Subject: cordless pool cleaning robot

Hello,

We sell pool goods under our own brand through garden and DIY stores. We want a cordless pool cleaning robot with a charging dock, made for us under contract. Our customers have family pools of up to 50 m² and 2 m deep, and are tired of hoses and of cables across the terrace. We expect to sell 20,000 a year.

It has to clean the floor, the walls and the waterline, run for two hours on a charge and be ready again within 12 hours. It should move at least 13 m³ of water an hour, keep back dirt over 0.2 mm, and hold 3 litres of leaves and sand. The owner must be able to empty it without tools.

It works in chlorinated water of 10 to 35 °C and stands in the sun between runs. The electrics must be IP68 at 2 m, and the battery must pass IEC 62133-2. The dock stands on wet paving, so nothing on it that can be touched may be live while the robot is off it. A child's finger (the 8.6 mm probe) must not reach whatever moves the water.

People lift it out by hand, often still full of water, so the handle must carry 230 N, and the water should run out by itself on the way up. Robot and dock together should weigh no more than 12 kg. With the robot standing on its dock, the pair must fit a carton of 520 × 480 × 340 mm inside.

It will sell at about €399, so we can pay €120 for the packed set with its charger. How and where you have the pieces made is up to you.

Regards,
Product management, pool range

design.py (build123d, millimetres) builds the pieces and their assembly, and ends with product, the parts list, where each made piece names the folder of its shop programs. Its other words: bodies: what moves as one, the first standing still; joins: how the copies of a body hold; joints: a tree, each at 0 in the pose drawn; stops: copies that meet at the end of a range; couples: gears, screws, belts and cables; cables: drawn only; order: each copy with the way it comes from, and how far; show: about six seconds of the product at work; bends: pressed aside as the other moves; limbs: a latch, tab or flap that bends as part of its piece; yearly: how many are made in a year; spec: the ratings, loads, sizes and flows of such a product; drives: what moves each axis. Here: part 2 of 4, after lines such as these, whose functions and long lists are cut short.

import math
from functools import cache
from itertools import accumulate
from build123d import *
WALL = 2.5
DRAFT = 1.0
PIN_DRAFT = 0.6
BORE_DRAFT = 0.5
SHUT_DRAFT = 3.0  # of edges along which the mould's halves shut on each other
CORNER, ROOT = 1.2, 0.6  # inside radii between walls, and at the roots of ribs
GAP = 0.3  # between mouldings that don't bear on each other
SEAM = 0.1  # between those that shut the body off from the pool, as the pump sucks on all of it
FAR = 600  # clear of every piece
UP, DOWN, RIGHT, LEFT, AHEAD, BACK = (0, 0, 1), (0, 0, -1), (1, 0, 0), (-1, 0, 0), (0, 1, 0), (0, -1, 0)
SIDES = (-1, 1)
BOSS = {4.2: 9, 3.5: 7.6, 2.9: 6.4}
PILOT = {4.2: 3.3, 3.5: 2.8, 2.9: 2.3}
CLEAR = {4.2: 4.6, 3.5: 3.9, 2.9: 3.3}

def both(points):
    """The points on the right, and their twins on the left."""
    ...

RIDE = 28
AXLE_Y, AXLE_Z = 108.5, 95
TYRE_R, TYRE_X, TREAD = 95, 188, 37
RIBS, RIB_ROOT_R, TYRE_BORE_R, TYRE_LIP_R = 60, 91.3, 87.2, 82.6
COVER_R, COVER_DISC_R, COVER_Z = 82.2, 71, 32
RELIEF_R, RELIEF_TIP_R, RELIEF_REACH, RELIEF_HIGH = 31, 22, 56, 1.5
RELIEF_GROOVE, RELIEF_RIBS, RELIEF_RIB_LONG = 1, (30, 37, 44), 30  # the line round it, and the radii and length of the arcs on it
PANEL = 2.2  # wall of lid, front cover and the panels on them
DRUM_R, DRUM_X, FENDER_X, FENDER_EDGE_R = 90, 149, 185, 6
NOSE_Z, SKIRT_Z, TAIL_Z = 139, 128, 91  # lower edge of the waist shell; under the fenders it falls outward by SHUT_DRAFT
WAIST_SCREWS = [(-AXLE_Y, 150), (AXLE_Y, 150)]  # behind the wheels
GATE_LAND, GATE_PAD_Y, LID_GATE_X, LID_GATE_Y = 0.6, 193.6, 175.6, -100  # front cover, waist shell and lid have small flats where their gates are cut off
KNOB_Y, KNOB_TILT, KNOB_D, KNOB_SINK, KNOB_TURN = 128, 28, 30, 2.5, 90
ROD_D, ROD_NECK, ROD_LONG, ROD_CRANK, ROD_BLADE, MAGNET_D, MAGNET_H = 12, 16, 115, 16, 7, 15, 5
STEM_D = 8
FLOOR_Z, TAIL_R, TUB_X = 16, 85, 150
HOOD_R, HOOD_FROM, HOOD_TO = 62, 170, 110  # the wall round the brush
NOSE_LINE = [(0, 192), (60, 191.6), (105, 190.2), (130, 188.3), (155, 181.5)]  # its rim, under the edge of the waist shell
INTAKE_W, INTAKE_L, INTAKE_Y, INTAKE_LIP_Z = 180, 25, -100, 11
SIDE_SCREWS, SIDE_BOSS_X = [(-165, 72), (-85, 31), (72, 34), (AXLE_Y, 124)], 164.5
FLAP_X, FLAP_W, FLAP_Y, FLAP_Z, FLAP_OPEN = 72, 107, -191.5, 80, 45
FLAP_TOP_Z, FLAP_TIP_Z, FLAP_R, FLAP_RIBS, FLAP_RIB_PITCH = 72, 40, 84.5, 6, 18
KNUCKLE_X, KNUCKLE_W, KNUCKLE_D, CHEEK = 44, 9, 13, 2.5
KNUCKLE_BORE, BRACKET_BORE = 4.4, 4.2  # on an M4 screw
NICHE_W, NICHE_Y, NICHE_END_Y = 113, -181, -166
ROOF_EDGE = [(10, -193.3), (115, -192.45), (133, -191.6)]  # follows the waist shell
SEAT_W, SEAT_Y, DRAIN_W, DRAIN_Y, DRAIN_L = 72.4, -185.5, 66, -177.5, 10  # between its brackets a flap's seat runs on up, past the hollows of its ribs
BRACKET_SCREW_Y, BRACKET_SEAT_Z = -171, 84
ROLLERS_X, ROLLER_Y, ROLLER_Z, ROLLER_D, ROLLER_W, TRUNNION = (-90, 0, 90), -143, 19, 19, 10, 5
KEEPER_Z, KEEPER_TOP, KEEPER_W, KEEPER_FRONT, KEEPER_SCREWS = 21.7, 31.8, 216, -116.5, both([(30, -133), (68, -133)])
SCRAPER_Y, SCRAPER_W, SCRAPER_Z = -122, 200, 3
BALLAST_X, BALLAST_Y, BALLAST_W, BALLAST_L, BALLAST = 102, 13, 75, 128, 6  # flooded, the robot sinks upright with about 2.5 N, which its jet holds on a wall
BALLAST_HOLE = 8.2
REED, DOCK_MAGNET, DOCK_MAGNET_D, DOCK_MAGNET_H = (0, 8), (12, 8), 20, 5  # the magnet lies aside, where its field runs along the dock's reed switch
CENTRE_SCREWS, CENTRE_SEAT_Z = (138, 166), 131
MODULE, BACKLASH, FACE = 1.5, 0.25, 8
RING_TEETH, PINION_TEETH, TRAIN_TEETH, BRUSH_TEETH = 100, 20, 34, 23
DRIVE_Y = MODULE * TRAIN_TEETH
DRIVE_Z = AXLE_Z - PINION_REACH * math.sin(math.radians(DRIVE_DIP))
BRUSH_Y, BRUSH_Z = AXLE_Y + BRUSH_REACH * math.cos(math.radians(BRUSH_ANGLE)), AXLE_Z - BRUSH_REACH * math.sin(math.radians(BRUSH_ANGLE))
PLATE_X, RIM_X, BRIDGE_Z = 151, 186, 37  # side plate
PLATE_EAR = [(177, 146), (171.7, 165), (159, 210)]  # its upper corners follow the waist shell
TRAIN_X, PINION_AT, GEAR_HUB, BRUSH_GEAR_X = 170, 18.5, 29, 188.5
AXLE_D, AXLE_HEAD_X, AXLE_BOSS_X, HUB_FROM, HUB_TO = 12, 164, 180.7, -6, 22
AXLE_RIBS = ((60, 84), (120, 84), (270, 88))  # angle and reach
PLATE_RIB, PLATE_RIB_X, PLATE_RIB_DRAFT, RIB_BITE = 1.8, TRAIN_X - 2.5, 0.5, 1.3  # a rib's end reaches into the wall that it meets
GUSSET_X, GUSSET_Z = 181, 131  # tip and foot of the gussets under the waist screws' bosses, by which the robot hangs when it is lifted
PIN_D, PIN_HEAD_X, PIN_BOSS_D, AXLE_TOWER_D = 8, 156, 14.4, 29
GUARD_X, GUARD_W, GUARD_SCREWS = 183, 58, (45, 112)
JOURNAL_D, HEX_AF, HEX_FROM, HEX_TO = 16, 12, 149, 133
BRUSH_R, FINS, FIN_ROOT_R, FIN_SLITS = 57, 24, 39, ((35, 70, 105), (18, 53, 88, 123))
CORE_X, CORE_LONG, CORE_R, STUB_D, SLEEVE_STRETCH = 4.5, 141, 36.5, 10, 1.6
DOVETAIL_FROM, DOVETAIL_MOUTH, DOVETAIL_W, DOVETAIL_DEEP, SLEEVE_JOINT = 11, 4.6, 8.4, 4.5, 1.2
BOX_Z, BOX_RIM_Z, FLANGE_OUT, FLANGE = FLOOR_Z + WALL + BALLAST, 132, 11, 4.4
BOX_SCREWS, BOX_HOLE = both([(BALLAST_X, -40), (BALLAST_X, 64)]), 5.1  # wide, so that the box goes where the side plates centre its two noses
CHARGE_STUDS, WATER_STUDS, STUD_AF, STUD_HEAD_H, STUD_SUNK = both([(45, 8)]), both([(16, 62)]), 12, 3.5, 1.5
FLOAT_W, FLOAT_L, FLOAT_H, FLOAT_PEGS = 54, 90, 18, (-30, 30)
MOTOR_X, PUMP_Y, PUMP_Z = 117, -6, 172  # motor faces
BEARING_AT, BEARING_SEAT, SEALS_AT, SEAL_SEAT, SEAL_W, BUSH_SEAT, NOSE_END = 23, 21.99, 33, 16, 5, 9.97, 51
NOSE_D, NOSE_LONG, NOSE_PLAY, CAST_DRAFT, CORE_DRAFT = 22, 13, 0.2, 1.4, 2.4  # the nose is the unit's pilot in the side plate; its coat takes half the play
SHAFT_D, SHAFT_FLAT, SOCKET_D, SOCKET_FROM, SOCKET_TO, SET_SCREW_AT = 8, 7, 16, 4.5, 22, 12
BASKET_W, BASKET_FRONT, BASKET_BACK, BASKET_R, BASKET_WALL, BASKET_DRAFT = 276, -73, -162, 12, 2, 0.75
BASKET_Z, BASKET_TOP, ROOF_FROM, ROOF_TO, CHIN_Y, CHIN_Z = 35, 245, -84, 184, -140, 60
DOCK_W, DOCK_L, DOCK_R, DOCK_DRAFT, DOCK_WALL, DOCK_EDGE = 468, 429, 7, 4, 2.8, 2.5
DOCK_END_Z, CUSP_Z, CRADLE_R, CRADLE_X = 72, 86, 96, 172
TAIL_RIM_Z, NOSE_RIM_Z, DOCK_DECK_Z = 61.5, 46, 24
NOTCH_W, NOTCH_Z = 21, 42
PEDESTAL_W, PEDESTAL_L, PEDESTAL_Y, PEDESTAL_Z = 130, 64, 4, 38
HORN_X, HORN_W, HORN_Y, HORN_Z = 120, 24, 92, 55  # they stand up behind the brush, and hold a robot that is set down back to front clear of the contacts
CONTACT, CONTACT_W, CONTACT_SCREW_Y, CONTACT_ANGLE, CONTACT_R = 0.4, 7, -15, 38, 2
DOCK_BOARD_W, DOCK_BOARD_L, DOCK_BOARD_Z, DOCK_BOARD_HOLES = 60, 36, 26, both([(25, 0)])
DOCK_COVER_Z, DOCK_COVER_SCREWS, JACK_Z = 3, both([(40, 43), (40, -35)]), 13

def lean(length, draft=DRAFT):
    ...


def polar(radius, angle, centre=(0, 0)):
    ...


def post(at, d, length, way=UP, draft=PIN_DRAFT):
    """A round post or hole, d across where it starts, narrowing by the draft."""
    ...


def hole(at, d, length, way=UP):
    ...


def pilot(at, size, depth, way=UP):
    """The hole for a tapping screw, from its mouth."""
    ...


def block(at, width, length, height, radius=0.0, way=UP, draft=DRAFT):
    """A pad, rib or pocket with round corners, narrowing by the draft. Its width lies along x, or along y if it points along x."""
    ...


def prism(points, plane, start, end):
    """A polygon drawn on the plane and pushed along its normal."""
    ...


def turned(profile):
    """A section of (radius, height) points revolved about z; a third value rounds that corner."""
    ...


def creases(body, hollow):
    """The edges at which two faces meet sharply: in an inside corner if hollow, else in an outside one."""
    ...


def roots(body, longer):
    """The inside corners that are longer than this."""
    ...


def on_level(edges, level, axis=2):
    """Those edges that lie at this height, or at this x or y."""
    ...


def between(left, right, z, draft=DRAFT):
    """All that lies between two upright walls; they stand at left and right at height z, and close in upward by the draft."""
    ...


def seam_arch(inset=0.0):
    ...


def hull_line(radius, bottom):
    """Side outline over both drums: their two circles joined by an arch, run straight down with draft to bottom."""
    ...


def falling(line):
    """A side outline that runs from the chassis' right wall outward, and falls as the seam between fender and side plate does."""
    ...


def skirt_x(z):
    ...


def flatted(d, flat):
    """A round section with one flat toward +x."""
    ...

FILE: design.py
def make_magnet_rod():
    """Carries the knob's turn down to a magnet over the sealed box; its shoulders are cones, as it leaves the mould sideways"""
    r, top, collar, cup, half = ROD_D / 2, -KNOB_SINK + 0.1, -ROD_NECK - 0.1, MAGNET_D / 2 + 1.8, ROD_BLADE / 2
    with BuildPart() as rod:
        add(turned([(0, top), (r - 0.5, top), (r, top - 0.5), (r, -6.95), (r - 1, -7), (r - 1, -9), (r, -9.05), (r, collar), (8.3, collar - 0.1),
        (8.3, collar - 2.3), (0, collar - 2.7)]))
        add(prism([(0, 0), polar(8.2, -15), polar(8.2, 15)], Plane.XY, collar - 1, collar + 2.8))  # stop lug
        with BuildSketch(Plane.XZ):
            Polygon((-half, collar - 1), (-half, 38 - ROD_LONG), (ROD_CRANK - 5, MAGNET_H + 1 - ROD_LONG), (ROD_CRANK + 5, MAGNET_H + 1 - ROD_LONG),
                (half, 40 - ROD_LONG), (half, collar - 1), align=None)
        extrude(amount=1.8, both=True, taper=2)
        with Locations((ROD_CRANK, 0, -ROD_LONG)):
            add(turned([(0, 0), (cup, 0), (cup, MAGNET_H + 1.7), (0, MAGNET_H + 2.1)]))
        add(post((ROD_CRANK, 0, -ROD_LONG), MAGNET_D + 0.2, MAGNET_H, draft=BORE_DRAFT), mode=Mode.SUBTRACT)
        with BuildSketch(Plane.XY.offset(top)):
            add(flatted(STEM_D + 0.1, STEM_D - 0.9))
        extrude(amount=collar + KNOB_SINK, taper=BORE_DRAFT, mode=Mode.SUBTRACT)
    return rod.part


# ================================================================ dock
def dock_horn(x, inset):
    foot, top = DOCK_DECK_Z - 2 - inset, HORN_Z - inset
    with BuildPart() as horn:
        add(block((x, HORN_Y, 10), HORN_W - 2 * inset, 80, HORN_Z, draft=DOCK_DRAFT))
        add(prism([(HORN_Y - 2 + inset, foot), (HORN_Y + inset, top), (HORN_Y + 7.5 - 0.6 * inset, top), (HORN_Y + 24 - 0.6 * inset, foot)], Plane.YZ, -FAR, FAR),
            mode=Mode.INTERSECT)
    return horn.part


def dock_body(inset=0.0):
    """Its outside, or with inset the room under it."""
    centre, radius = RIDE + CRADLE_R, CRADLE_R + inset
    with BuildPart() as cradles:
        with BuildSketch(Plane.YZ) as side:
            with BuildLine():
                Polyline((-260, DOCK_END_Z - inset), (-AXLE_Y, DOCK_END_Z - inset), (-AXLE_Y, CUSP_Z - inset), (AXLE_Y, CUSP_Z - inset),
                (AXLE_Y, DOCK_END_Z - inset), (260, DOCK_END_Z - inset), (260, -20), (-260, -20), close=True)
            make_face()
            with Locations((-AXLE_Y, centre), (AXLE_Y, centre)):
                Circle(radius, mode=Mode.SUBTRACT)
            fillet([v for v in side.vertices() if abs(v.X) < 250], 5 - inset)
        extrude(amount=260, both=True)
    with BuildPart() as trough:
        shift = inset * 0.45
        add(prism([(-260, TAIL_RIM_Z - inset), (-201 - shift, TAIL_RIM_Z - inset), (-165 - shift, DOCK_DECK_Z - inset), (172 + shift, DOCK_DECK_Z - inset),
            (203 + shift, NOSE_RIM_Z - inset), (260, NOSE_RIM_Z - inset), (260, 100), (-260, 100)], Plane.YZ, -260, 260))
        wall = [(CRADLE_X - 5 + inset, 10), (CRADLE_X + inset, TAIL_RIM_Z - 1 - shift), (CRADLE_X + 20 + inset, TAIL_RIM_Z + 29 - shift)]
        add(prism(wall + [(-x, z) for x, z in wall[::-1]], Plane.XZ, -260, 260), mode=Mode.INTERSECT)
    with BuildPart() as body:
        add(block((0, 0, -inset), DOCK_W - 2 * inset + 2 * lean(inset, DOCK_DRAFT), DOCK_L - 2 * inset + 2 * lean(inset, DOCK_DRAFT), CUSP_Z + 3,
        DOCK_R + 4 - inset, draft=DOCK_DRAFT))
        add(cradles.part, mode=Mode.INTERSECT)
        add(trough.part, mode=Mode.SUBTRACT)
        if not inset:
            walls = [face for face in body.faces() if face.bounding_box().min.Z < 1 and face.center().Z > 1]
            fillet([edge for wall in walls for edge in wall.edges() if edge.bounding_box().min.Z > 1], DOCK_EDGE)
        add(block((0, 0, RIDE + BRIDGE_Z - 1.5 - inset), 2 * (TYRE_X + 1 + inset), 90, 30, draft=-DOCK_DRAFT), mode=Mode.SUBTRACT)
        add([dock_horn(side * HORN_X, inset) for side in SIDES])
        add(block((0, PEDESTAL_Y, DOCK_DECK_Z - 2 - inset), PEDESTAL_W - 2 * inset, PEDESTAL_L - 2 * inset, PEDESTAL_Z - DOCK_DECK_Z + 2, 10 - inset, draft=8))
    return body.part


def dock_notches():
    with BuildPart() as notches:
        with BuildSketch(Plane.YZ.offset(DOCK_W / 2 - 12), Plane.YZ.offset(-DOCK_W / 2 - 12)) as notch:
            with BuildLine():
                Polyline((-NOTCH_W / 2, -1), (NOTCH_W / 2, -1), (NOTCH_W / 2 - 3, NOTCH_Z), (3 - NOTCH_W / 2, NOTCH_Z), close=True)
            make_face()
            fillet(notch.vertices().group_by(Axis.Y)[-1], 7)
        extrude(amount=24)
    return notches.part


DOCK_DRAINS = both([(110, -60), (110, 60)])


def make_dock():
    ceiling = DOCK_DECK_Z - DOCK_WALL
    with BuildPart() as room:
        add(dock_body(DOCK_WALL))
        fillet([edge for edge in creases(room, False) if edge.center().Z > 0], CORNER)
        add([block((0, y, 0), DOCK_W + 20, 1.6, 40, draft=-PIN_DRAFT) for y in (-AXLE_Y, AXLE_Y)], mode=Mode.SUBTRACT)  # ribs under the wheels
        add([post((x, y + PEDESTAL_Y, DOCK_BOARD_Z), BOSS[2.9], 15, draft=-PIN_DRAFT) for x, y in DOCK_BOARD_HOLES], mode=Mode.SUBTRACT)
        add([post((x, y, ceiling - 10), BOSS[2.9], 12, draft=-PIN_DRAFT) for x, y in DOCK_COVER_SCREWS], mode=Mode.SUBTRACT)
    with BuildPart() as dock:
        add(dock_body())
        fillet(creases(dock, True), CORNER)
        add(room.part, mode=Mode.SUBTRACT)
        fillet([edge for edge in roots(dock, 15) if edge.is_closed or edge.length > 40], ROOT)
        add(dock_notches(), mode=Mode.SUBTRACT)
        add([block((x + side * (CONTACT_W / 2 + 1.1), CONTACT_SCREW_Y, PEDESTAL_Z), 1.8, 9, 1.5) for x, y in CHARGE_STUDS for side in SIDES])  # keep the contacts straight
        add([hole((x, CONTACT_SCREW_Y, 30), 3.4, 12) for x, y in CHARGE_STUDS], mode=Mode.SUBTRACT)
        add([hole((x, y, 15), 8, 12) for x, y in DOCK_DRAINS], mode=Mode.SUBTRACT)
        add([pilot((x, y + PEDESTAL_Y, DOCK_BOARD_Z), 2.9, 9.2) for x, y in DOCK_BOARD_HOLES], mode=Mode.SUBTRACT)
        add([pilot((x, y, ceiling - 10), 2.9, 10) for x, y in DOCK_COVER_SCREWS], mode=Mode.SUBTRACT)
    return dock.part


def jack_notch():
    with BuildPart() as notch:
        with BuildSketch(Plane.YZ.offset(-PEDESTAL_W / 2 - 5)):
            with Locations((PEDESTAL_Y, JACK_Z)):
                Circle(4.1)
                Trapezoid(8.2 + 2 * lean(20, SHUT_DRAFT), 20, 90 + SHUT_DRAFT, align=(Align.CENTER, Align.MIN))
        extrude(amount=10)
    return notch.part


def make_dock_cover():
    """Shuts the dock's board in and carries the supply socket"""
    top = DOCK_DECK_Z - DOCK_WALL
    with BuildPart() as cover:
        add(block((0, PEDESTAL_Y, top), PEDESTAL_W + 1, PEDESTAL_L + 1, top - DOCK_COVER_Z, 10, DOWN, PIN_DRAFT))
        fillet(cover.edges().group_by(Axis.Z)[0], CORNER + 2)
        add([block((x, y - math.copysign(2, y), top - 10), 9, 12, 2, 4, DOWN, 0) for x, y in DOCK_COVER_SCREWS])
        add(block((0, PEDESTAL_Y, top), PEDESTAL_W - 3, PEDESTAL_L - 3, top - DOCK_COVER_Z - 2, 8, DOWN, PIN_DRAFT), mode=Mode.SUBTRACT)
        fillet(on_level(creases(cover, True), DOCK_COVER_Z + 2), CORNER)
        add([hole((x, y, 0), CLEAR[2.9], 20) for x, y in DOCK_COVER_SCREWS], mode=Mode.SUBTRACT)
        add([hole((x, CONTACT_SCREW_Y, 0), 4, DOCK_COVER_Z + 3) for x, y in CHARGE_STUDS], mode=Mode.SUBTRACT)  # what seeps past the contacts' screws runs off
        add(jack_notch(), mode=Mode.SUBTRACT)
    return cover.part


CONTACT_RISE = RIDE + BOX_Z + STUD_SUNK - STUD_HEAD_H - PEDESTAL_Z
CONTACT_REACH = CHARGE_STUDS[0][1] - CONTACT_SCREW_Y
CONTACT_HEEL, CONTACT_TOE, CONTACT_FREE = 5, 5, 7  # the last: degrees by which it springs up when the robot is lifted


def contact_line():
    """Corners of the leaf's middle line: heel, knee, crest and toe."""
    slope, r = math.radians(CONTACT_ANGLE), CONTACT_R + CONTACT / 2
    crest = CONTACT_RISE - CONTACT / 2 + r * (1 / math.cos(slope) - 1)
    knee = CONTACT_REACH - (crest - CONTACT / 2) / math.tan(slope)
    return [(-CONTACT_HEEL, CONTACT / 2), (knee, CONTACT / 2), (CONTACT_REACH, crest),
        (CONTACT_REACH + CONTACT_TOE * math.cos(slope), crest - CONTACT_TOE * math.sin(slope))]


def make_dock_contact():
    """Leaf spring about its screw, pointing along x"""
    with BuildPart() as leaf:
        with BuildSketch(Plane.XZ):
            with BuildLine() as middle:
                FilletPolyline(*contact_line(), radius=CONTACT_R + CONTACT / 2)
            trace(middle.line, line_width=CONTACT)
        extrude(amount=CONTACT_W / 2, both=True)
        add(hole((0, 0, -1), 3.2, 2), mode=Mode.SUBTRACT)
    return leaf.part


# ================================================================ chassis
def tail_z(y, radius=TAIL_R):
    return AXLE_Z - math.sqrt(radius ** 2 - (y + AXLE_Y) ** 2)


def behind_nose(inset):
    line = [(x, y - inset) for x, y in [(-x, y) for x, y in NOSE_LINE[:0:-1]] + NOSE_LINE]
    with BuildPart() as part:
        with BuildSketch(Plane((0, -lean(NOSE_Z), 0))):
            with BuildLine():
                Spline(*line)
                Polyline(line[-1], (line[-1][0], -250), (line[0][0], -250), line[0])
            make_face()
        extrude(amount=200, dir=(0, lean(1), 1))
    return part.part


def tub(inset=0.0, sides=True):
    """The chassis as a solid, or with inset the room in it: round at the tail, hollowed at the nose for the brush. Without sides it reaches the side plates."""
    tail, hood_r, floor = TAIL_R - inset, HOOD_R + inset, FLOOR_Z + inset
    heel = (-AXLE_Y - math.sqrt(tail ** 2 - (AXLE_Z - floor) ** 2), floor)
    low, mid, high = (polar(hood_r, angle, (BRUSH_Y, BRUSH_Z)) for angle in (HOOD_FROM, (HOOD_FROM + HOOD_TO) / 2, HOOD_TO))
    lip = (high[0] + 70, high[1] + lean(70, HOOD_TO - 90))
    with BuildPart() as part:
        with BuildSketch(Plane.YZ):
            with BuildLine():
                ThreePointArc(polar(tail, 181, (-AXLE_Y, AXLE_Z)), polar(tail, 215, (-AXLE_Y, AXLE_Z)), heel)
                Polyline(heel, (low[0] - lean(low[1] - floor), floor), low)
                ThreePointArc(low, mid, high)
                Polyline(high, lip, (lip[0], 160), (-AXLE_Y - tail, 160), polar(tail, 181, (-AXLE_Y, AXLE_Z)))
            make_face()
        extrude(amount=PLATE_X - SEAM, both=True)
        add(behind_nose(1.6 * inset), mode=Mode.INTERSECT)
        if sides:
            add(between(inset - TUB_X, TUB_X - inset, TAIL_Z, -PIN_DRAFT), mode=Mode.INTERSECT)
        add([flap_niche(x, inset) for x in (-FLAP_X, FLAP_X)], mode=Mode.SUBTRACT)
        add(block((0, sum(CENTRE_SCREWS) / 2, CENTRE_SEAT_Z + inset), 9.4 + 2 * inset, CENTRE_SCREWS[1] - CENTRE_SCREWS[0] + 9.4 + 2 * inset, 25, 4 + inset,
            DOWN, -DRAFT), mode=Mode.SUBTRACT)
    return part.part


def niche_behind(wall, grow):
    """All under a flap's curved seat and behind the upright wall in which the seat ends."""
    radius = FLAP_R - WALL - 0.05 - grow
    start, middle, end = ((y + grow, tail_z(y + grow, radius)) for y in (wall, wall + 8, NICHE_END_Y))
    with BuildPart() as niche:
        with BuildSketch(Plane.YZ):
            with BuildLine():
                ThreePointArc(start, middle, end)
                Polyline(end, (end[0] + 0.5, 15), (-210, 15), (-210, 100), (start[0] - lean(100 - start[1], PIN_DRAFT), 100), start)
            make_face()
        extrude(amount=PLATE_X, both=True)
    return niche.part


def flap_niche(x, grow=0.0):
    with BuildPart() as seat:
        add(between(x - SEAT_W / 2 + grow, x + SEAT_W / 2 - grow, TAIL_Z, -PIN_DRAFT))
        add(niche_behind(SEAT_Y, grow), mode=Mode.SUBTRACT)
    with BuildPart() as niche:
        add(niche_behind(NICHE_Y, grow))
        add(between(x - NICHE_W / 2 - grow, x + NICHE_W / 2 + grow, TAIL_Z, PIN_DRAFT), mode=Mode.INTERSECT)
        add(seat.part, mode=Mode.SUBTRACT)
    return niche.part


def over_chassis(grow=0.0):
    """All that lies over the chassis' rim."""
    tail, nose = TAIL_Z - SEAM - grow, NOSE_Z - SEAM - grow
    return prism([(-260, tail), (72 + 0.6 * grow, tail), (95 + 0.6 * grow, nose), (260, nose), (260, 200), (-260, 200)], Plane.YZ, -260, 260)


def drive_notch(grow=0.0):
    """Lets the nose of a drive unit drop in."""
    with BuildPart() as notch:
        with BuildSketch(Plane.YZ.offset(TUB_X - 5), Plane.YZ.offset(-TUB_X - 5)) as side:
            with BuildLine():
                floor, half = DRIVE_Z - 15 - grow, 14.5 + grow
                Polyline((DRIVE_Y - half, floor), (DRIVE_Y + half, floor), (DRIVE_Y + half + 1.5, 100), (DRIVE_Y - half - 1.5, 100), close=True)
            make_face()
            fillet(side.vertices().group_by(Axis.Y)[0], 13 + grow)
        extrude(amount=10)
    return notch.part


KNUCKLES = both([(FLAP_X - KNUCKLE_X,), (FLAP_X + KNUCKLE_X,)])
BRACKET_W = KNUCKLE_W + 2 * GAP + 2 * CHEEK
STUD_WINDOWS = [(x, y, 20, 30) for x, y in CHARGE_STUDS] + [(x, y, 18, 18) for x, y in WATER_STUDS]
BASKET_SEAT, SPRUE_Y = BASKET_Z - BASKET_WALL, INTAKE_Y + INTAKE_L / 2 + 2.4


def floor_openings():
    """Intake, windows for the studs and rollers, and the slots of the rollers' trunnions."""
    return [block((0, INTAKE_Y, BASKET_SEAT + 1), INTAKE_W, INTAKE_L, 30, 4, DOWN, PIN_DRAFT),
        *(block((x, y, BOX_Z), w, l, 10, 4, DOWN) for x, y, w, l in STUD_WINDOWS),
            *(block((x, ROLLER_Y, 34), ROLLER_W + 1.4, ROLLER_D + 2, 24, 1, DOWN, PIN_DRAFT) for x in ROLLERS_X),
            *(block((x, ROLLER_Y, 25), ROLLER_W + 12, TRUNNION + 0.5, 25 - ROLLER_Z + TRUNNION / 2 + 0.1, 0, DOWN, PIN_DRAFT) for x in ROLLERS_X)]


def roller_pods():
    return [block((x, ROLLER_Y, KEEPER_Z), ROLLER_W + 16, TRUNNION + 5, KEEPER_Z - ROLLER_Z + TRUNNION / 2 + 2.5, 2, DOWN, SHUT_DRAFT) for x in ROLLERS_X]


def bracket_notches():
    return [block((x, NICHE_Y + 3, BRACKET_SEAT_Z), BRACKET_W + 0.4, 7, 12, draft=-SHUT_DRAFT) for x, in KNUCKLES]


def niche_roof(side):
    """Shuts a flap's niche off from the body."""
    line = [(ROOF_EDGE[0][0], NICHE_END_Y), *ROOF_EDGE, (ROOF_EDGE[-1][0], NICHE_END_Y)]
    with BuildPart() as roof:
        add(prism([(side * x, y) for x, y in line], Plane.XY, TAIL_Z - SEAM, TAIL_Z - SEAM + WALL))
        add(flap_niche(side * FLAP_X, WALL - 0.3), mode=Mode.INTERSECT)
    return roof.part


def drains():
    return [block((x, DRAIN_Y, 38), DRAIN_W, DRAIN_L - 0.2, 32, 2, draft=-BORE_DRAFT) for x in (-FLAP_X, FLAP_X)]


def side_pilots(side):
    return [pilot((side * SIDE_BOSS_X, y, z), 4.2, 18, (-side, 0, 0)) for y, z in SIDE_SCREWS]


def make_chassis():
    inside = FLOOR_Z + WALL
    with BuildPart() as room:
        add(tub(WALL))
        add(over_chassis(-2), mode=Mode.SUBTRACT)
        top = [edge for face in room.faces() if face.center().Z > TAIL_Z and face.normal_at().Z > 0.3 for edge in face.edges()]
        fillet([edge for edge in creases(room, False) if edge not in top], CORNER)
        add([post((x, BRACKET_SCREW_Y, BRACKET_SEAT_Z), BOSS[3.5], 45, DOWN, -PIN_DRAFT) for x, in KNUCKLES], mode=Mode.SUBTRACT)
        for y, reach in ((BASKET_FRONT + 1.6, 20), ((BASKET_FRONT + BASKET_BACK) / 2, TUB_X - BASKET_W / 2 - 0.5)):  # ribs that guide the basket
            add([block((side * TUB_X, y, TAIL_Z - SEAM), 2 * reach - 1.4, 1.3, 75, way=DOWN, draft=-0.5) for side in SIDES], mode=Mode.SUBTRACT)
        add([block((x, BASKET_BACK - 4.6, TAIL_Z - 20), 1.8, 8, 40, way=DOWN, draft=-0.5) for x in (-8, 8)], mode=Mode.SUBTRACT)
    with BuildPart() as lips:  # along the rim, they close the gap to the side plates
        add([over_chassis(WALL), drive_notch(WALL)])
        add(tub(sides=False), mode=Mode.INTERSECT)
        add(between(1 - TUB_X, TUB_X - 1, TAIL_Z, 0), mode=Mode.SUBTRACT)
    with BuildPart() as collars:  # round the rollers' windows, under the keeper's hoods
        add([block((x, ROLLER_Y, inside), ROLLER_W + 6, ROLLER_D + 6.6, KEEPER_Z - inside, 3) for x in ROLLERS_X])
        add(tub(WALL / 2), mode=Mode.INTERSECT)
    with BuildPart() as chassis:
        add([tub(), lips.part])
        add(room.part, mode=Mode.SUBTRACT)
        add(over_chassis(), mode=Mode.SUBTRACT)
        add(drive_notch(), mode=Mode.SUBTRACT)
        add([niche_roof(side) for side in SIDES])
        # intake, with a collar that the basket stands on
        add(block((0, INTAKE_Y, inside), INTAKE_W + 5, INTAKE_L + 5, BASKET_SEAT - inside, 6.5))
        add(block((0, INTAKE_Y, FLOOR_Z), INTAKE_W + 5, INTAKE_L + 5, FLOOR_Z - INTAKE_LIP_Z, 6.5, DOWN))
        add([block((x, y, inside), w + 4, l + 4, BALLAST - SEAM, 6) for x, y, w, l in STUD_WINDOWS])  # collars round the studs
        add(post((*DOCK_MAGNET, inside), DOCK_MAGNET_D + 4, DOCK_MAGNET_H + 0.7))
        corners = creases(chassis, True)
        fillet([edge for level in (FLOOR_Z, inside) for edge in on_level(corners, level) if abs(edge.center().X) < INTAKE_W / 2 + 3], CORNER)
        fillet([edge for edge in roots(chassis, 70) if abs((edge % 0.5).Z) > 0.9], ROOT)
        add(post((0, SPRUE_Y, FLOOR_Z), 4.4, FLOOR_Z - INTAKE_LIP_Z, DOWN))  # takes the sprue
        add(block((0, SCRAPER_Y, inside + 1), SCRAPER_W + 0.6, 2.9, 6, way=DOWN, draft=0), mode=Mode.SUBTRACT)
        # roller pods and the keeper's seats
        add(roller_pods())
        add([collars.part, *(post((x, y, inside), 9, KEEPER_Z - inside) for x, y in KEEPER_SCREWS)])
        # seats of ballast and sealed unit
        add([post((x, y, inside), BALLAST_HOLE - 0.4, BALLAST - GAP) for x, y in BOX_SCREWS])
        add(floor_openings(), mode=Mode.SUBTRACT)
        add(post((*DOCK_MAGNET, inside), DOCK_MAGNET_D + 0.1, DOCK_MAGNET_H + 1, draft=-BORE_DRAFT), mode=Mode.SUBTRACT)
        add([post((x, y, FLOOR_Z), d, WALL + BALLAST, draft=BORE_DRAFT) for screws, d in ((BOX_SCREWS, BOX_HOLE), (KEEPER_SCREWS, CLEAR[3.5] + 0.1))
            for x, y in screws], mode=Mode.SUBTRACT)
        # drains, and the notches and bosses of the flap brackets
        add(drains() + bracket_notches() + [pilot((x, BRACKET_SCREW_Y, BRACKET_SEAT_Z), 3.5, 13, DOWN) for x, in KNUCKLES], mode=Mode.SUBTRACT)
        add([post((x, BRACKET_SCREW_Y, 35), 4.4, BRACKET_SEAT_Z - 35 - 15) for x, in KNUCKLES], mode=Mode.SUBTRACT)
        # holes of the centre bracket, bosses of the side plates
        add([hole((0, y, CENTRE_SEAT_Z - 1), CLEAR[3.5], 6) for y in CENTRE_SCREWS], mode=Mode.SUBTRACT)
        add([post((side * (TUB_X - 1.5), y, z), BOSS[4.2], SIDE_BOSS_X - TUB_X + 1.5, (side, 0, 0)) for side in SIDES for y, z in SIDE_SCREWS])
        fillet([edge for edge in roots(chassis, 25) if abs(abs(abs(edge.center().X) - FLAP_X) - NICHE_W / 2) < 1], CORNER)  # the niches' sides
        fillet([edge for edge in roots(chassis, 25) if edge.is_closed and edge.length < 40], ROOT)  # the bosses
        add([void for side in SIDES for void in side_pilots(side)], mode=Mode.SUBTRACT)
    return chassis.part


def drums(inset):
    """Side outline of the two drums and the bridge between them."""
    with BuildSketch() as sketch:
        with Locations((-AXLE_Y, AXLE_Z), (AXLE_Y, AXLE_Z)):
            Circle(DRUM_R - inset)
        with Locations((0, (BRIDGE_Z + inset + 150) / 2)):
            Rectangle(2 * AXLE_Y, 150 - BRIDGE_Z - inset)
    return sketch.sketch


def over_rim():
    """All that lies over a side plate's rim."""
    return falling([(-260, TAIL_Z - SEAM), (140, TAIL_Z - SEAM), (150, NOSE_Z - SEAM), (260, NOSE_Z - SEAM), (260, 260), (-260, 260)])


GEAR_PINS = [(0, DRIVE_Z), (-DRIVE_Y, DRIVE_Z)]
PIN_PRESS, PIN_LEAD = 0.08, 6


def pin_seat(head, d):
    """A press fit for a steel pin, with a tapered lead-in under its head."""
    return [post(head, d + 0.04, PIN_LEAD, RIGHT, BORE_DRAFT), hole(head, d - PIN_PRESS, 30, RIGHT)]

def plate_ties():
    """Outline of the ribs that tie a side plate's pins, towers and bosses together, so that the gears stay in mesh and the waist screws' bosses stand."""
    hub = lambda at, d: (Vector(at), d / 2 - RIB_BITE)
    rear_tower, front_tower = (hub((y, AXLE_Z), AXLE_TOWER_D - 1) for y in (-AXLE_Y, AXLE_Y))
    rear_boss, front_boss = (hub(at, BOSS[4.2]) for at in WAIST_SCREWS)
    low_boss, high_boss = (hub((0, z), BOSS[3.5]) for z in GUARD_SCREWS)
    idler_pin, gear_pin = (hub(at, PIN_BOSS_D) for at in GEAR_PINS)
    nose, socket = hub((DRIVE_Y, DRIVE_Z), NOSE_D + 2 * WALL), hub(SIDE_SCREWS[-1], BOSS[4.2] + 5)
    rim = Vector(-DRIVE_Y, AXLE_Z - math.sqrt((DRUM_R - WALL / 2) ** 2 - (AXLE_Y - DRIVE_Y) ** 2)), 0
    chains = [(rear_boss, rear_tower, gear_pin, idler_pin, nose, front_tower, socket, front_boss), (rim, gear_pin, high_boss, idler_pin, low_boss)]
    with BuildSketch() as sketch:
        for chain in chains:
            for (start, start_r), (end, end_r) in zip(chain, chain[1:]):
                way = (end - start).normalized()
                with Locations(start + way * start_r):
                    Rectangle((end - start).length - start_r - end_r, PLATE_RIB, math.degrees(math.atan2(way.Y, way.X)), (Align.MIN, Align.CENTER))
    return sketch.sketch


def waist_gusset(y, top):
    """Stands on the rib under a waist screw's boss, and ends in the boss's wall at top."""
    with BuildPart() as gusset:
        add(block((PLATE_X + WALL, y, top), PLATE_RIB, FAR, GUSSET_X - PLATE_X, way=RIGHT, draft=PLATE_RIB_DRAFT))
        add(prism([(PLATE_X, GUSSET_Z), (PLATE_RIB_X, GUSSET_Z), (GUSSET_X, top), (PLATE_X, top)], Plane.XZ, -FAR, FAR), mode=Mode.INTERSECT)
    return gusset.part


@cache
def make_side_plate_right():
    web, out = PLATE_X + WALL, lambda y, z, x=PLATE_X: (x, y, z)
    with BuildPart() as upper:
        with BuildSketch(Plane.YZ.offset(PLATE_X)):
            add(hull_line(DRUM_R - WALL - SEAM, TAIL_Z - 6))
            Polygon(*PLATE_EAR, *[(-y, z) for y, z in PLATE_EAR[::-1]], align=None)
        extrude(amount=WALL)
        add(seam_arch(WALL + SEAM), mode=Mode.INTERSECT)
    with BuildPart() as plate:
        with BuildSketch(Plane.YZ.offset(RIM_X)):
            add(drums(0))
        extrude(amount=PLATE_X - RIM_X, taper=PIN_DRAFT)
        with BuildSketch(Plane.YZ.offset(RIM_X)):
            add(drums(WALL))
        extrude(amount=web - RIM_X, taper=PIN_DRAFT, mode=Mode.SUBTRACT)
        add(over_rim(), mode=Mode.SUBTRACT)
        fillet(on_level(creases(plate, True), web, 0), CORNER)
        add(upper.part)
        for y in (-AXLE_Y, AXLE_Y):  # hollow towers that hold the axles
            add(post(out(y, AXLE_Z), AXLE_TOWER_D, AXLE_BOSS_X - PLATE_X, RIGHT, 2))
            add(post(out(y, AXLE_Z), 24, AXLE_BOSS_X - PLATE_X - WALL, RIGHT, 2), mode=Mode.SUBTRACT)
            add(post(out(y, AXLE_Z, AXLE_BOSS_X - 1), AXLE_D + 6, AXLE_BOSS_X - 1 - AXLE_HEAD_X, LEFT))
            add(pin_seat(out(y, AXLE_Z, AXLE_HEAD_X), AXLE_D), mode=Mode.SUBTRACT)
        for y, z in GEAR_PINS:
            add(post(out(y, z), 19, PIN_HEAD_X + WALL - PLATE_X, RIGHT))
            add(post(out(y, z), PIN_BOSS_D, TRAIN_X - GAP - PLATE_X, RIGHT))
        # socket that centres the drive unit's nose
        add(post(out(DRIVE_Y, DRIVE_Z), NOSE_D + 2 * WALL, NOSE_LONG + 1, RIGHT, CAST_DRAFT))
        add(post(out(DRIVE_Y, DRIVE_Z, MOTOR_X + SEALS_AT), NOSE_D + 2 * NOSE_PLAY, 20, RIGHT, CAST_DRAFT), mode=Mode.SUBTRACT)
        add(post(out(BRUSH_Y, BRUSH_Z), JOURNAL_D + 6, BRUSH_GEAR_X - GAP - PLATE_X, RIGHT, 0.5))
        add(post(out(BRUSH_Y, BRUSH_Z, BRUSH_GEAR_X), JOURNAL_D + 0.45, 40, LEFT, 0.5), mode=Mode.SUBTRACT)
        add([post(out(y, z), BOSS[4.2] + 5, SIDE_BOSS_X + WALL - PLATE_X, RIGHT) for y, z in SIDE_SCREWS])
        add([post(out(y, z), BOSS[4.2] + 0.4, SIDE_BOSS_X - PLATE_X, RIGHT) for y, z in SIDE_SCREWS], mode=Mode.SUBTRACT)
        add([hole(out(y, z, SIDE_BOSS_X), CLEAR[4.2], WALL, RIGHT) for y, z in SIDE_SCREWS], mode=Mode.SUBTRACT)
        bosses = [(y, z, skirt_x(z) - WALL - 0.05, 4.2) for y, z in WAIST_SCREWS] + [(0, z, GUARD_X, 3.5) for z in GUARD_SCREWS]
        for y, z, end, size in bosses:  # cored from behind, so that they stay thin
            add(post(out(y, z, end), BOSS[size], end - PLATE_X - 1, LEFT, -PIN_DRAFT))
            add([post(out(y, z), BOSS[size] - 3.8, end - PLATE_X - 15, RIGHT), post(out(y, z, end), PILOT[size], 16, LEFT, BORE_DRAFT)], mode=Mode.SUBTRACT)
        fillet([edge for edge in on_level(creases(plate, True), web, 0) if edge.is_closed], CORNER)
        with BuildSketch(Plane.YZ.offset(web)):  # ribs from the towers
            for y in (-AXLE_Y, AXLE_Y):
                for angle, reach in AXLE_RIBS:
                    with Locations(polar((reach + 12.5) / 2, angle, (y, AXLE_Z))):
                        Rectangle(reach - 12.5, PLATE_RIB, rotation=angle)
            add(plate_ties())
        extrude(amount=PLATE_RIB_X - web, taper=PLATE_RIB_DRAFT)
        add([waist_gusset(y, z - BOSS[4.2] / 2 + RIB_BITE) for y, z in WAIST_SCREWS])
        for y, z in GEAR_PINS:
            add([post(out(y, z), 14, PIN_HEAD_X - PLATE_X, RIGHT), *pin_seat(out(y, z, PIN_HEAD_X), PIN_D)], mode=Mode.SUBTRACT)
    return plate.part


def make_side_plate_left():
    return mirror(make_side_plate_right(), Plane.YZ)


def make_gear_guard():
    """Keeps fingers from the gears between the wheels; about its lower screw, x across, y up."""
    span = GUARD_SCREWS[1] - GUARD_SCREWS[0]
    with BuildPart() as guard:
        with BuildSketch():
            with Locations((0, span / 2 + 4)):
                RectangleRounded(GUARD_W, span + 18, 4)
            with Locations((0, 0), (0, span)):
                Circle(CLEAR[3.5] / 2, mode=Mode.SUBTRACT)
        extrude(amount=2)
        with BuildSketch(Plane.XY.offset(2)):
            with Locations((0, span / 2 + 4)):
                with GridLocations(14, 0, 2, 1):
                    Rectangle(1.4, span + 14)
        extrude(amount=2, taper=DRAFT)
    return guard.part


def flap_drum(inset=0.0):
    return hole((-FLAP_W, -AXLE_Y - FLAP_Y, AXLE_Z - FLAP_Z), 2 * (FLAP_R - inset), 2 * FLAP_W, RIGHT)


def flap_pads(inset=0.0):
    """The ribs on a flap, or with inset the hollows behind them."""
    with BuildPart() as pads:
        add([block(((k - (FLAP_RIBS - 1) / 2) * FLAP_RIB_PITCH, -12, -27), 10.5 - 2 * inset, 18 - 2 * inset, 40, 1.5 - inset / 2, AHEAD, -2)
        for k in range(FLAP_RIBS)])
        add(flap_drum(1.1 * inset - 2.8), mode=Mode.INTERSECT)
    return pads.part


def make_flap():
    """About its hinge, in the robot's directions."""
    with BuildPart() as knuckle:
        with BuildSketch(Plane.YZ):
            Circle(KNUCKLE_D / 2)
            Polygon((-1, 0), (-1, -8), (3.6, -13), (4.4, -12.5), (3.6, 0), align=None)
            Polygon((0, 0), polar(9, 80), polar(9, 96), polar(6, 130), align=None)  # meets the bracket when the flap is open
            Circle(KNUCKLE_BORE / 2, mode=Mode.SUBTRACT)
        extrude(amount=KNUCKLE_W, both=True)
        with BuildSketch(Plane.XZ):
            Rectangle(KNUCKLE_W, 40)
        extrude(amount=KNUCKLE_D, both=True, taper=PIN_DRAFT, mode=Mode.INTERSECT)
    with BuildPart() as flap:
        add(block((0, -8, (FLAP_TOP_Z + FLAP_TIP_Z) / 2 - FLAP_Z), FLAP_W, FLAP_TOP_Z - FLAP_TIP_Z, 32, 2, AHEAD, -0.5))
        add(flap_drum(), mode=Mode.INTERSECT)
        add(flap_pads())
        add(block((0, 3, FLAP_TOP_Z - FLAP_Z - 1.4), 2 * KNUCKLE_X, 2.4, 3.5, way=BACK))  # top ledge
        add([flap_drum(WALL), flap_pads(2)], mode=Mode.SUBTRACT)
        with Locations((-KNUCKLE_X, 0, 0), (KNUCKLE_X, 0, 0)):
            add(knuckle.part)
    return flap.part


def bracket_gap():
    return block((0, 0, 8), KNUCKLE_W + 2 * GAP, 2 * (NICHE_Y - FLAP_Y - 3.1), 16, way=DOWN, draft=-PIN_DRAFT)


def make_flap_bracket():
    """About the flap's hinge; its foot reaches through a notch in the tail wall, and its tab shuts that notch."""
    seat, screw, wall, eye, tab = BRACKET_SEAT_Z - FLAP_Z, BRACKET_SCREW_Y - FLAP_Y, NICHE_Y - FLAP_Y - 0.5, 5.5, TAIL_Z - 2 * SEAM - FLAP_Z
    with BuildPart() as bracket:
        with BuildSketch(Plane.YZ):
            with BuildLine():
                ThreePointArc(polar(eye, 110), (-eye, 0), (0, -eye))
                Polyline((0, -eye), (wall - 0.2, -eye), (wall, seat), (screw + 4, seat), (screw + 4, seat + 3), (wall, seat + 3), (wall - 0.1, tab),
                    (wall - 1.9, tab), (wall - 2, seat + 3), (3, seat + 3), polar(eye, 110))
            make_face()
            Circle(BRACKET_BORE / 2, mode=Mode.SUBTRACT)
        extrude(amount=BRACKET_W / 2, both=True)
        add([bracket_gap(), hole((0, screw, seat), CLEAR[3.5], 3)], mode=Mode.SUBTRACT)
    return bracket.part


def make_roller():
    half, r = ROLLER_W / 2, ROLLER_D / 2
    side = [(0, half + 5.5), (TRUNNION / 2 - 0.4, half + 5.5), (TRUNNION / 2 - 0.05, half + 5.1), (TRUNNION / 2 + 0.05, 1), (r - 2.6, 1), (r - 2.5, half),
        (r - 1, half), (r - 0.1, half - 1)]
    return turned(side + [(r, 0)] + [(x, -z) for x, z in side[::-1]])


def make_keeper():
    """Holds rollers and scraper down in the chassis; its hoods shut the rollers' windows off from the body"""
    back, high = ROLLER_Y - TRUNNION / 2 - 0.7, KEEPER_TOP - KEEPER_Z
    with BuildPart() as keeper:
        add(block((0, (KEEPER_FRONT + back) / 2, KEEPER_Z), KEEPER_W, KEEPER_FRONT - back, WALL, 3))
        add(block((0, SCRAPER_Y, KEEPER_Z), KEEPER_W - 6, 2, high, draft=PIN_DRAFT))
        add([block((x, ROLLER_Y, KEEPER_Z), ROLLER_W + 6, ROLLER_D + 6.6, high, 3) for x in ROLLERS_X])
        add([post((x, y, KEEPER_Z), BOSS[3.5], high) for x, y in KEEPER_SCREWS])
        add([block((x, (y + 3 + SCRAPER_Y) / 2, KEEPER_Z), 1.8, SCRAPER_Y - y - 3, high - 1, draft=PIN_DRAFT) for x, y in KEEPER_SCREWS])
        add([block((x, ROLLER_Y, KEEPER_Z), ROLLER_W + 1.4, ROLLER_D + 2, high - PANEL, 1) for x in ROLLERS_X], mode=Mode.SUBTRACT)
        add([pilot((x, y, KEEPER_Z), 3.5, high - PANEL) for x, y in KEEPER_SCREWS], mode=Mode.SUBTRACT)
        add(tub(WALL + SEAM), mode=Mode.INTERSECT)
    return keeper.part


SCRAPER_LINE = [(-0.8, SCRAPER_Z), (0.8, SCRAPER_Z), (1.25, FLOOR_Z - 4), (1.25, FLOOR_Z + WALL), (3.5, FLOOR_Z + WALL), (3.5, KEEPER_Z + 0.2),
    (-3.5, KEEPER_Z + 0.2), (-3.5, FLOOR_Z + WALL), (-1.25, FLOOR_Z + WALL), (-1.25, FLOOR_Z - 4)]


def make_scraper():
    return prism(SCRAPER_LINE, Plane.YZ, -SCRAPER_W / 2, SCRAPER_W / 2)


BALLAST_HOLES = [(0, y - BALLAST_Y) for x, y in BOX_SCREWS if x > 0]


def make_ballast():
    with BuildPart() as ballast:
        with BuildSketch():
            RectangleRounded(BALLAST_W, BALLAST_L, 6)
            with Locations(BALLAST_HOLES):
                Circle(BALLAST_HOLE / 2, mode=Mode.SUBTRACT)
        extrude(amount=BALLAST)
    return ballast.part


def make_float():
    with BuildPart() as foam:
        add(block((0, 0, 0), FLOAT_W, FLOAT_L, FLOAT_H, 8, draft=2))
        fillet(foam.faces().sort_by(Axis.Z)[-1].edges(), 4)
        add([post((0, y, 0), 4.1, FLOAT_H - 3) for y in FLOAT_PEGS], mode=Mode.SUBTRACT)
    return foam.part


# ================================================================ gears and wheels
def teeth(count, internal=False):
    """Involute outline with a tooth on +x; internal: the opening of a ring, with a gap on +x."""
    pitch, pressure = MODULE * count / 2, math.radians(20)
    base = pitch * math.cos(pressure)
    root, tip = (pitch - 0.9 * MODULE, pitch + 1.25 * MODULE) if internal else (pitch - 1.25 * MODULE, pitch + MODULE)
    thick = math.pi * MODULE / 2 + (BACKLASH if internal else -BACKLASH) / 2
    roll = lambda r: math.tan(a := math.acos(min(base / r, 1))) - a
    half = lambda r: math.degrees(thick / 2 / pitch + roll(pitch) - roll(r))
    start = max(root, base)
    radii = (start, (start + tip) / 2, tip)
    edges = []
    for k in range(count):
        at = 360 * k / count
        rising, falling = [polar(r, at - half(r)) for r in radii], [polar(r, at + half(r)) for r in radii[::-1]]
        floor = [falling[-1], *([polar(root, at + half(start) + 0.6), polar(root, at + 360 / count - half(start) - 0.6)] if root < base else []),
            polar(start, at + 360 / count - half(start))]
        edges += [Edge.make_three_point_arc(*rising), Edge.make_line(rising[-1], falling[0]), Edge.make_three_point_arc(*falling),
            *(Edge.make_line(a, b) for a, b in zip(floor, floor[1:]))]
    return Face(Wire(edges))


def hub_bore(section, start):
    """Narrowest at the middle of the hub, where the two pins of the mould meet."""
    middle = Plane.XY.offset(start + GEAR_HUB / 2)
    with BuildPart() as bore:
        with BuildSketch(middle):
            add(section)
        extrude(amount=GEAR_HUB / 2 + 1, both=True, taper=-BORE_DRAFT)
    return bore.part


GATE_PADS, GATE_PAD_R = (60, 180, 300), 8.1  # beside the hub, so that no gate lies on its thrust face


def compound_gear(bore):
    """A gear of the train and, on a hollow neck, the pinion that drives a wheel's ring."""
    end = PINION_AT + FACE
    with BuildPart() as gear:
        extrude(teeth(TRAIN_TEETH), FACE, dir=UP)
        extrude(teeth(PINION_TEETH).moved(Location((0, 0, PINION_AT))), FACE, dir=UP)
        add([post((0, 0, FACE), 36.4, PINION_AT - FACE), post((0, 0, end), 13.4, GEAR_HUB - end)])
        add([block((GATE_PAD_R - 1, 0, end), 4.4, 2.6, GEAR_HUB - end, 1).rotate(Axis.Z, angle) for angle in GATE_PADS])
        add(turned([(6.5, 0), (6.75, end - WALL), (10.5, end - WALL), (10.6, PINION_AT - WALL), (15.5, PINION_AT - WALL), (15.65, FACE - WALL),
            (20.4, FACE - WALL), (20.5, 0)]), mode=Mode.SUBTRACT)
        add(hub_bore(bore, 0), mode=Mode.SUBTRACT)
    return gear.part


def make_drive_gear():
    return compound_gear(flatted(SHAFT_D + 0.04, SHAFT_FLAT + 0.04))


def make_rear_gear():
    return compound_gear(Face(Wire.make_circle(PIN_D / 2 + 0.1)))


def make_idler():
    with BuildPart() as gear:
        extrude(teeth(TRAIN_TEETH), FACE, dir=UP)
        web = (FACE - WALL) / 2
        add([turned([(6.8, 0), (7, web), (20.3, web), (20.5, 0)]), turned([(6.8, FACE), (7, FACE - web), (20.3, FACE - web), (20.5, FACE)])],
            mode=Mode.SUBTRACT)
        add(hole((0, 0, 0), PIN_D + 0.24, FACE), mode=Mode.SUBTRACT)
    return gear.part


def hexagon(across, z):
    return Face(Wire.make_polygon([(*polar(across / math.sqrt(3), 60 * k), z) for k in range(6)]))


def make_brush_gear():
    shoulder, end = HEX_FROM - BRUSH_GEAR_X, HEX_TO - BRUSH_GEAR_X
    with BuildPart() as gear:
        extrude(teeth(BRUSH_TEETH), FACE, dir=UP)
        add(post((0, 0, 0), JOURNAL_D, -shoulder, DOWN, 0.5))
        loft([hexagon(HEX_AF, shoulder), hexagon(HEX_AF - 0.3, end)], ruled=True)
        add(turned([(0, FACE), (12.6, FACE), (12.5, WALL), (5.3, WALL), (4.85, shoulder + WALL), (4, shoulder), (3.8, end + WALL), (CLEAR[3.5] / 2, end + WALL),
            (CLEAR[3.5] / 2, end), (0, end)]), mode=Mode.SUBTRACT)
    return gear.part


HUB_BORE_R, WEB_Z, SPOKES, WEB_HOLE, WEB_HOLE_R, WHEEL_GATE_R = 6.97, 17, 8, 10, WAIST_SCREWS[0][1] - AXLE_Z, 11.7
RING_FROM, RIM_BORE_R, RIM_TO, SNAP_R, SNAP_Z, SNAP_BEAD, KEYS = 1.5, 84.8, 32, 77.6, 22, 0.7, 4


def bush_seats():
    """From each end a lead-in and the bush's seat; between them the bore narrows to where the mould's pins meet."""
    half = [(0, 0), (HUB_BORE_R + 0.4, 0), (HUB_BORE_R, 1.4), (HUB_BORE_R, 11.2)]
    return turned([*((r, HUB_FROM + z) for r, z in half), (HUB_BORE_R - 0.2, (HUB_FROM + HUB_TO) / 2), *((r, HUB_TO - z) for r, z in half[::-1])])


def make_wheel():
    """z = 0 at the tyre's inner edge."""
    step = RING_FROM + FACE
    with BuildPart() as wheel:
        add(turned([(0, HUB_FROM), (9.8, HUB_FROM), (10.1, WEB_Z, CORNER), (68, WEB_Z, CORNER), (70.5, step), (73, step), (73, RING_FROM), (80, RING_FROM),
        (80.1, step, CORNER), (RIM_BORE_R - 0.2, step, CORNER), (RIM_BORE_R - 0.1, RING_FROM),
                    (TYRE_BORE_R, RING_FROM), (TYRE_BORE_R + 0.1, step), (TYRE_BORE_R - 0.15, RIM_TO), (RIM_BORE_R, RIM_TO), (RIM_BORE_R - 0.25, step + WALL, CORNER),
                    (SNAP_R + 2.4, step + WALL, CORNER), (SNAP_R + 2.2, SNAP_Z + 3), (SNAP_R + 0.3, SNAP_Z + 3), (SNAP_R - SNAP_BEAD, SNAP_Z + 0.8),
                    (SNAP_R - SNAP_BEAD, SNAP_Z + 0.1), (SNAP_R, SNAP_Z), (SNAP_R - 0.15, step + WALL, CORNER),
                    (72.3, step + WALL, CORNER), (69.8, WEB_Z + WALL), (10, WEB_Z + WALL), (9.9, HUB_TO), (0, HUB_TO)]))
        extrude(teeth(RING_TEETH, internal=True), step, dir=UP, mode=Mode.SUBTRACT)
        add(turned([(0, HUB_FROM), (9.8, HUB_FROM), (10.1, WEB_Z), (0, WEB_Z)]))
        add([block((WHEEL_GATE_R - 0.7, 0, WEB_Z), 4.6, 3, WEB_Z - HUB_FROM, 1, DOWN, PIN_DRAFT).rotate(Axis.Z, angle) for angle in GATE_PADS])  # they take the gates
        fillet([edge for edge in roots(wheel, 20) if not edge.is_closed], ROOT)
        add(bush_seats(), mode=Mode.SUBTRACT)
        with BuildSketch(Plane.XY.offset(WEB_Z + WALL)):
            with PolarLocations(39, SPOKES):
                Rectangle(60, 1.6)
        extrude(amount=HUB_TO - WEB_Z - WALL, taper=DRAFT)  # spokes
        fillet(on_level(creases(wheel, True), WEB_Z + WALL), ROOT)
        with BuildSketch(Plane.XY.offset(WEB_Z)):
            with PolarLocations(WEB_HOLE_R, SPOKES, 180 / SPOKES):
                Circle(WEB_HOLE / 2)
        extrude(amount=WALL, mode=Mode.SUBTRACT)  # they let the air out, and a driver through to the waist shell's screws
        with BuildSketch(Plane.XY.offset(RIM_TO)):
            with PolarLocations(RIM_BORE_R + 1, KEYS):
                Rectangle(6, 6.4)
        extrude(amount=-3, mode=Mode.SUBTRACT)  # for the tyre's keys
    return wheel.part


def make_tyre():
    """Its lip wraps the wheel's rim and ends in a flange under the wheel cover."""
    pitch = 360 / RIBS
    with BuildPart() as groove:
        add(turned([(0, -1), (TYRE_BORE_R - 0.05, -1), (TYRE_BORE_R - 0.4, RIM_TO), (RIM_BORE_R, RIM_TO), (RIM_BORE_R - 0.2, SNAP_Z), (SNAP_R + 2.7, SNAP_Z),
        (SNAP_R + 2.7, SNAP_Z + 2.9), (TYRE_LIP_R - 0.1, SNAP_Z + 2.9), (TYRE_LIP_R + 0.05, TREAD), (0, TREAD)]))
        with BuildSketch(Plane.XY.offset(RIM_TO)):
            with PolarLocations(RIM_BORE_R + 1, KEYS):
                Rectangle(4, 6)
        extrude(amount=-2.8, mode=Mode.SUBTRACT)
    with BuildPart() as tyre:
        with BuildSketch():
            Polygon(*[polar(r, pitch * (k + share)) for k in range(RIBS)
            for r, share in ((RIB_ROOT_R, -0.36), (TYRE_R, -0.08), (TYRE_R, 0.08), (RIB_ROOT_R, 0.36))], align=None)
        extrude(amount=TREAD)
        add(turned([(TYRE_R + 1, TREAD - 5), (TYRE_R + 1, TREAD + 1), (TYRE_R - 3.4, TREAD + 1)]), mode=Mode.SUBTRACT)  # the ribs run out at the outer edge
        add(groove.part, mode=Mode.SUBTRACT)
    return tyre.part


def relief(grow=0.0):
    """The teardrop on a wheel cover, pointing along +x."""
    big, small = RELIEF_R + grow, RELIEF_TIP_R + grow
    angle = math.degrees(math.acos((big - small) / RELIEF_REACH))
    with BuildSketch() as sketch:
        with BuildLine():
            ThreePointArc(polar(big, angle), (-big, 0), polar(big, -angle))
            Line(polar(big, -angle), polar(small, -angle, (RELIEF_REACH, 0)))
            ThreePointArc(polar(small, -angle, (RELIEF_REACH, 0)), (RELIEF_REACH + small, 0), polar(small, angle, (RELIEF_REACH, 0)))
            Line(polar(small, angle, (RELIEF_REACH, 0)), polar(big, angle))
        make_face()
    return sketch.sketch


def make_wheel_cover():
    seat, skirt = SNAP_Z + 3, SNAP_R - SNAP_BEAD - 0.1
    with BuildPart() as cover:
        add(turned([(0, COVER_Z), (COVER_DISC_R, COVER_Z), (COVER_DISC_R + 0.2, COVER_Z - 1), (COVER_R - 4, COVER_Z - 2.6), (COVER_R - 0.05, seat + 2),
        (COVER_R, seat), (skirt, seat, CORNER), (skirt, SNAP_Z),
                    (SNAP_R - 0.1, SNAP_Z - 0.1), (SNAP_R - 0.15, SNAP_Z - 0.8), (skirt - 0.4, SNAP_Z - 3), (0, SNAP_Z - 3)]))
        with BuildSketch(Plane.XY.offset(COVER_Z)):
            add(relief(RELIEF_GROOVE))
        extrude(amount=-0.8, mode=Mode.SUBTRACT)
        with BuildSketch(Plane.XY.offset(COVER_Z + RELIEF_HIGH)):
            add(relief())
            Circle(SNAP_R, mode=Mode.INTERSECT)
        extrude(amount=-RELIEF_HIGH - 3.5, taper=-DRAFT)
        with BuildSketch(Plane.XY.offset(COVER_Z + RELIEF_HIGH)):
            for radius in RELIEF_RIBS:
                span = math.degrees(RELIEF_RIB_LONG / radius)
                with BuildLine(mode=Mode.PRIVATE) as arc:
                    CenterArc((0, 0), radius, -span / 2, span)
                SlotArc(arc.line.edge(), 1.6)
        extrude(amount=0.4)
        add(turned([(0, SNAP_Z - 3), (skirt - 1.7, SNAP_Z - 3), (skirt - 2, seat + 2, CORNER), (COVER_DISC_R - 1, COVER_Z - PANEL), (0, COVER_Z - PANEL)]),
            mode=Mode.SUBTRACT)
        with BuildSketch(Plane.XY.offset(COVER_Z + RELIEF_HIGH - PANEL)):
            add(relief(-PANEL))
            Circle(SNAP_R - 3, mode=Mode.INTERSECT)
        extrude(amount=-4.5, taper=-DRAFT, mode=Mode.SUBTRACT)
        peg, long = (WEB_HOLE_R, 0, WEB_Z + 0.5), COVER_Z + RELIEF_HIGH - PANEL - WEB_Z - 0.5  # in a hole of the wheel's web, it clocks the cover
        add(post(peg, WEB_HOLE - 0.2, long, draft=-PIN_DRAFT))
        add(post(peg, WEB_HOLE - 2.2, long), mode=Mode.SUBTRACT)
        add(block((GATE_LAND - COVER_R, 0, seat + 1), 30, 10, 2, way=LEFT, draft=0), mode=Mode.SUBTRACT)  # keeps the gate's stub off the tyre
    return cover.part


def grooved_pin(d, head, head_high, groove_at, groove, clip):
    """A headed pin, knurled where it is pressed in, with the groove for an E-clip; z = 0 under its head."""
    end = groove_at + clip + 2
    return turned([(0, -head_high), (head / 2, -head_high), (head / 2, 0), (d / 2, 0), (d / 2, groove_at), (groove / 2, groove_at),
        (groove / 2, groove_at + clip + 0.05), (d / 2, groove_at + clip + 0.05), (d / 2, end - 0.5), (d / 2 - 0.5, end), (0, end)])


AXLE_CLIP_X, IDLER_CLIP_X, GEAR_CLIP_X = TYRE_X + HUB_TO + 1.3, TRAIN_X + FACE + GAP, TRAIN_X + GEAR_HUB + GAP
AXLE_PIN = (AXLE_D, 17, 3.6, AXLE_CLIP_X - AXLE_HEAD_X, 10, 1.2)
IDLER_PIN, GEAR_PIN = ((PIN_D, 12, 2.5, x - PIN_HEAD_X, 7, 0.9) for x in (IDLER_CLIP_X, GEAR_CLIP_X))


def make_axle():
    return grooved_pin(*AXLE_PIN)


def make_idler_pin():
    return grooved_pin(*IDLER_PIN)


def make_gear_pin():
    return grooved_pin(*GEAR_PIN)


# ================================================================ brush; z = 0 at its inner end
def core_r(z):
    return CORE_R - lean(z, PIN_DRAFT)


def flood_holes(z):
    """They let the air out of the brush, and the water when it is lifted."""
    return [hole((x, y, z), 8, 4) for x, y in square(52)]


def dovetail(grow=0.0):
    """The groove along the core into which both ends of the mat are buttoned; with grow, the spine that it lies in."""
    r, wide = core_r(DOVETAIL_FROM), DOVETAIL_W / 2 + grow
    half = [(r + 0.5, wide + grow if grow else DOVETAIL_MOUTH / 2), (r - DOVETAIL_DEEP - grow, wide)]
    with BuildPart() as groove:
        with BuildSketch(Plane.XY.offset(DOVETAIL_FROM - grow)):
            Polygon(*half, *[(u, -v) for u, v in half[::-1]], align=None)
        extrude(amount=CORE_LONG - DOVETAIL_FROM + grow, taper=-0.5)
    return groove.part


def make_brush_core():
    socket, mouth = HEX_TO - CORE_X, PLATE_X - GAP - CORE_X
    with BuildPart() as spine:
        add(dovetail(1.8))
        add(post((0, 0, 0), 2 * CORE_R - WALL, CORE_LONG - 1), mode=Mode.INTERSECT)
    with BuildPart() as core:
        add(turned([(core_r(0) - WALL, 0), (FIN_ROOT_R, 0), (FIN_ROOT_R, 1.5), (core_r(1.5), 1.5), (core_r(CORE_LONG), CORE_LONG), (10, CORE_LONG),
        (9.9, mouth), (0, mouth), (0, socket - 13),
                    (BOSS[3.5] / 2, socket - 13), (BOSS[3.5] / 2 + 0.1, socket - WALL, CORNER), (9.2, socket - WALL), (9.4, CORE_LONG - WALL, CORNER),
                    (core_r(CORE_LONG) - WALL, CORE_LONG - WALL, CORNER)]))
        loft([hexagon(HEX_AF - 0.1, socket - GATE_LAND), hexagon(HEX_AF + 0.3, mouth)], ruled=True, mode=Mode.SUBTRACT)
        add(post((0, 0, socket - GATE_LAND), 6.4, GATE_LAND))  # the gear's end seats on this, and its gate's stub stands clear
        add([pilot((0, 0, socket), 3.5, 14, DOWN), post((0, 0, mouth), JOURNAL_D, PLATE_X - HEX_FROM, DOWN)], mode=Mode.SUBTRACT)
        add(spine.part)
        add([dovetail(), *flood_holes(CORE_LONG - 3)], mode=Mode.SUBTRACT)
    return core.part


def make_brush_plug():
    bore = core_r(0) - WALL + 0.03
    with BuildPart() as plug:
        add(turned([(STUB_D / 2 + 0.17, -2), (8, -2), (8, -1.8), (CORE_R, -1.8), (CORE_R, 0), (bore, 0), (bore - 0.07, 7), (bore - 0.6, 8), (bore - 2, 8),
        (bore - 2.2, 0.4, CORNER), (7.8, 0.4, CORNER), (7.6, 10), (STUB_D / 2 + 0.05, 10)]))
        add(flood_holes(-2), mode=Mode.SUBTRACT)
    return plug.part


def sleeve_joint():
    half = SLEEVE_JOINT / 2
    return prism([(28, 0.2 - half), (FIN_ROOT_R, -half), (FIN_ROOT_R, half), (28, half - 0.2)], Plane.XY, 1.5, CORE_LONG)


def make_brush_sleeve():
    """A mat that is stretched round the core and peels off it in place."""
    pitch = 360 / FINS
    with BuildPart() as sleeve:
        with BuildSketch(Plane.XY.offset(1.5)):
            Polygon(*[polar(r, pitch * (k + 0.5) + math.degrees(across / r)) for k in range(FINS)
            for r, across in ((FIN_ROOT_R, -1.3), (BRUSH_R, -0.7), (BRUSH_R, 0.7), (FIN_ROOT_R, 1.3))], align=None)
        extrude(amount=CORE_LONG - 1.5)
        add(post((0, 0, 0), 2 * CORE_R - SLEEVE_STRETCH, CORE_LONG + 1), mode=Mode.SUBTRACT)
        add(dovetail())
        add(sleeve_joint(), mode=Mode.SUBTRACT)
        for row, slits in enumerate(FIN_SLITS):
            with BuildSketch(*[Plane.XY.offset(z) for z in slits]):
                with PolarLocations(BRUSH_R - 2, FINS // 2, pitch * (row + 0.5)):
                    Rectangle(10, 4)
            extrude(amount=1.5, mode=Mode.SUBTRACT)
    return sleeve.part


def make_centre_bracket():
    """About the brush axis, in the robot's directions."""
    seat, screws = CENTRE_SEAT_Z - BRUSH_Z, [y - BRUSH_Y for y in CENTRE_SCREWS]
    with BuildPart() as bracket:
        with BuildSketch(Plane.YZ):
            Circle(12)
            Polygon((-12, 0), (12, 0), (screws[1], seat), (screws[0], seat), align=None)
        extrude(amount=2, both=True)
        add([post((0, 0, 0), STUB_D, 13, way, 0.5) for way in (LEFT, RIGHT)])
        add([hole((0, y, seat), BOSS[3.5] + 0.8, 14, DOWN) for y in screws])
        add([pilot((0, y, seat), 3.5, 12, DOWN) for y in screws] + [post((way[0] * 13, 0, 0), 5, 12, (-way[0], 0, 0)) for way in (LEFT, RIGHT)],
            mode=Mode.SUBTRACT)
    return bracket.part
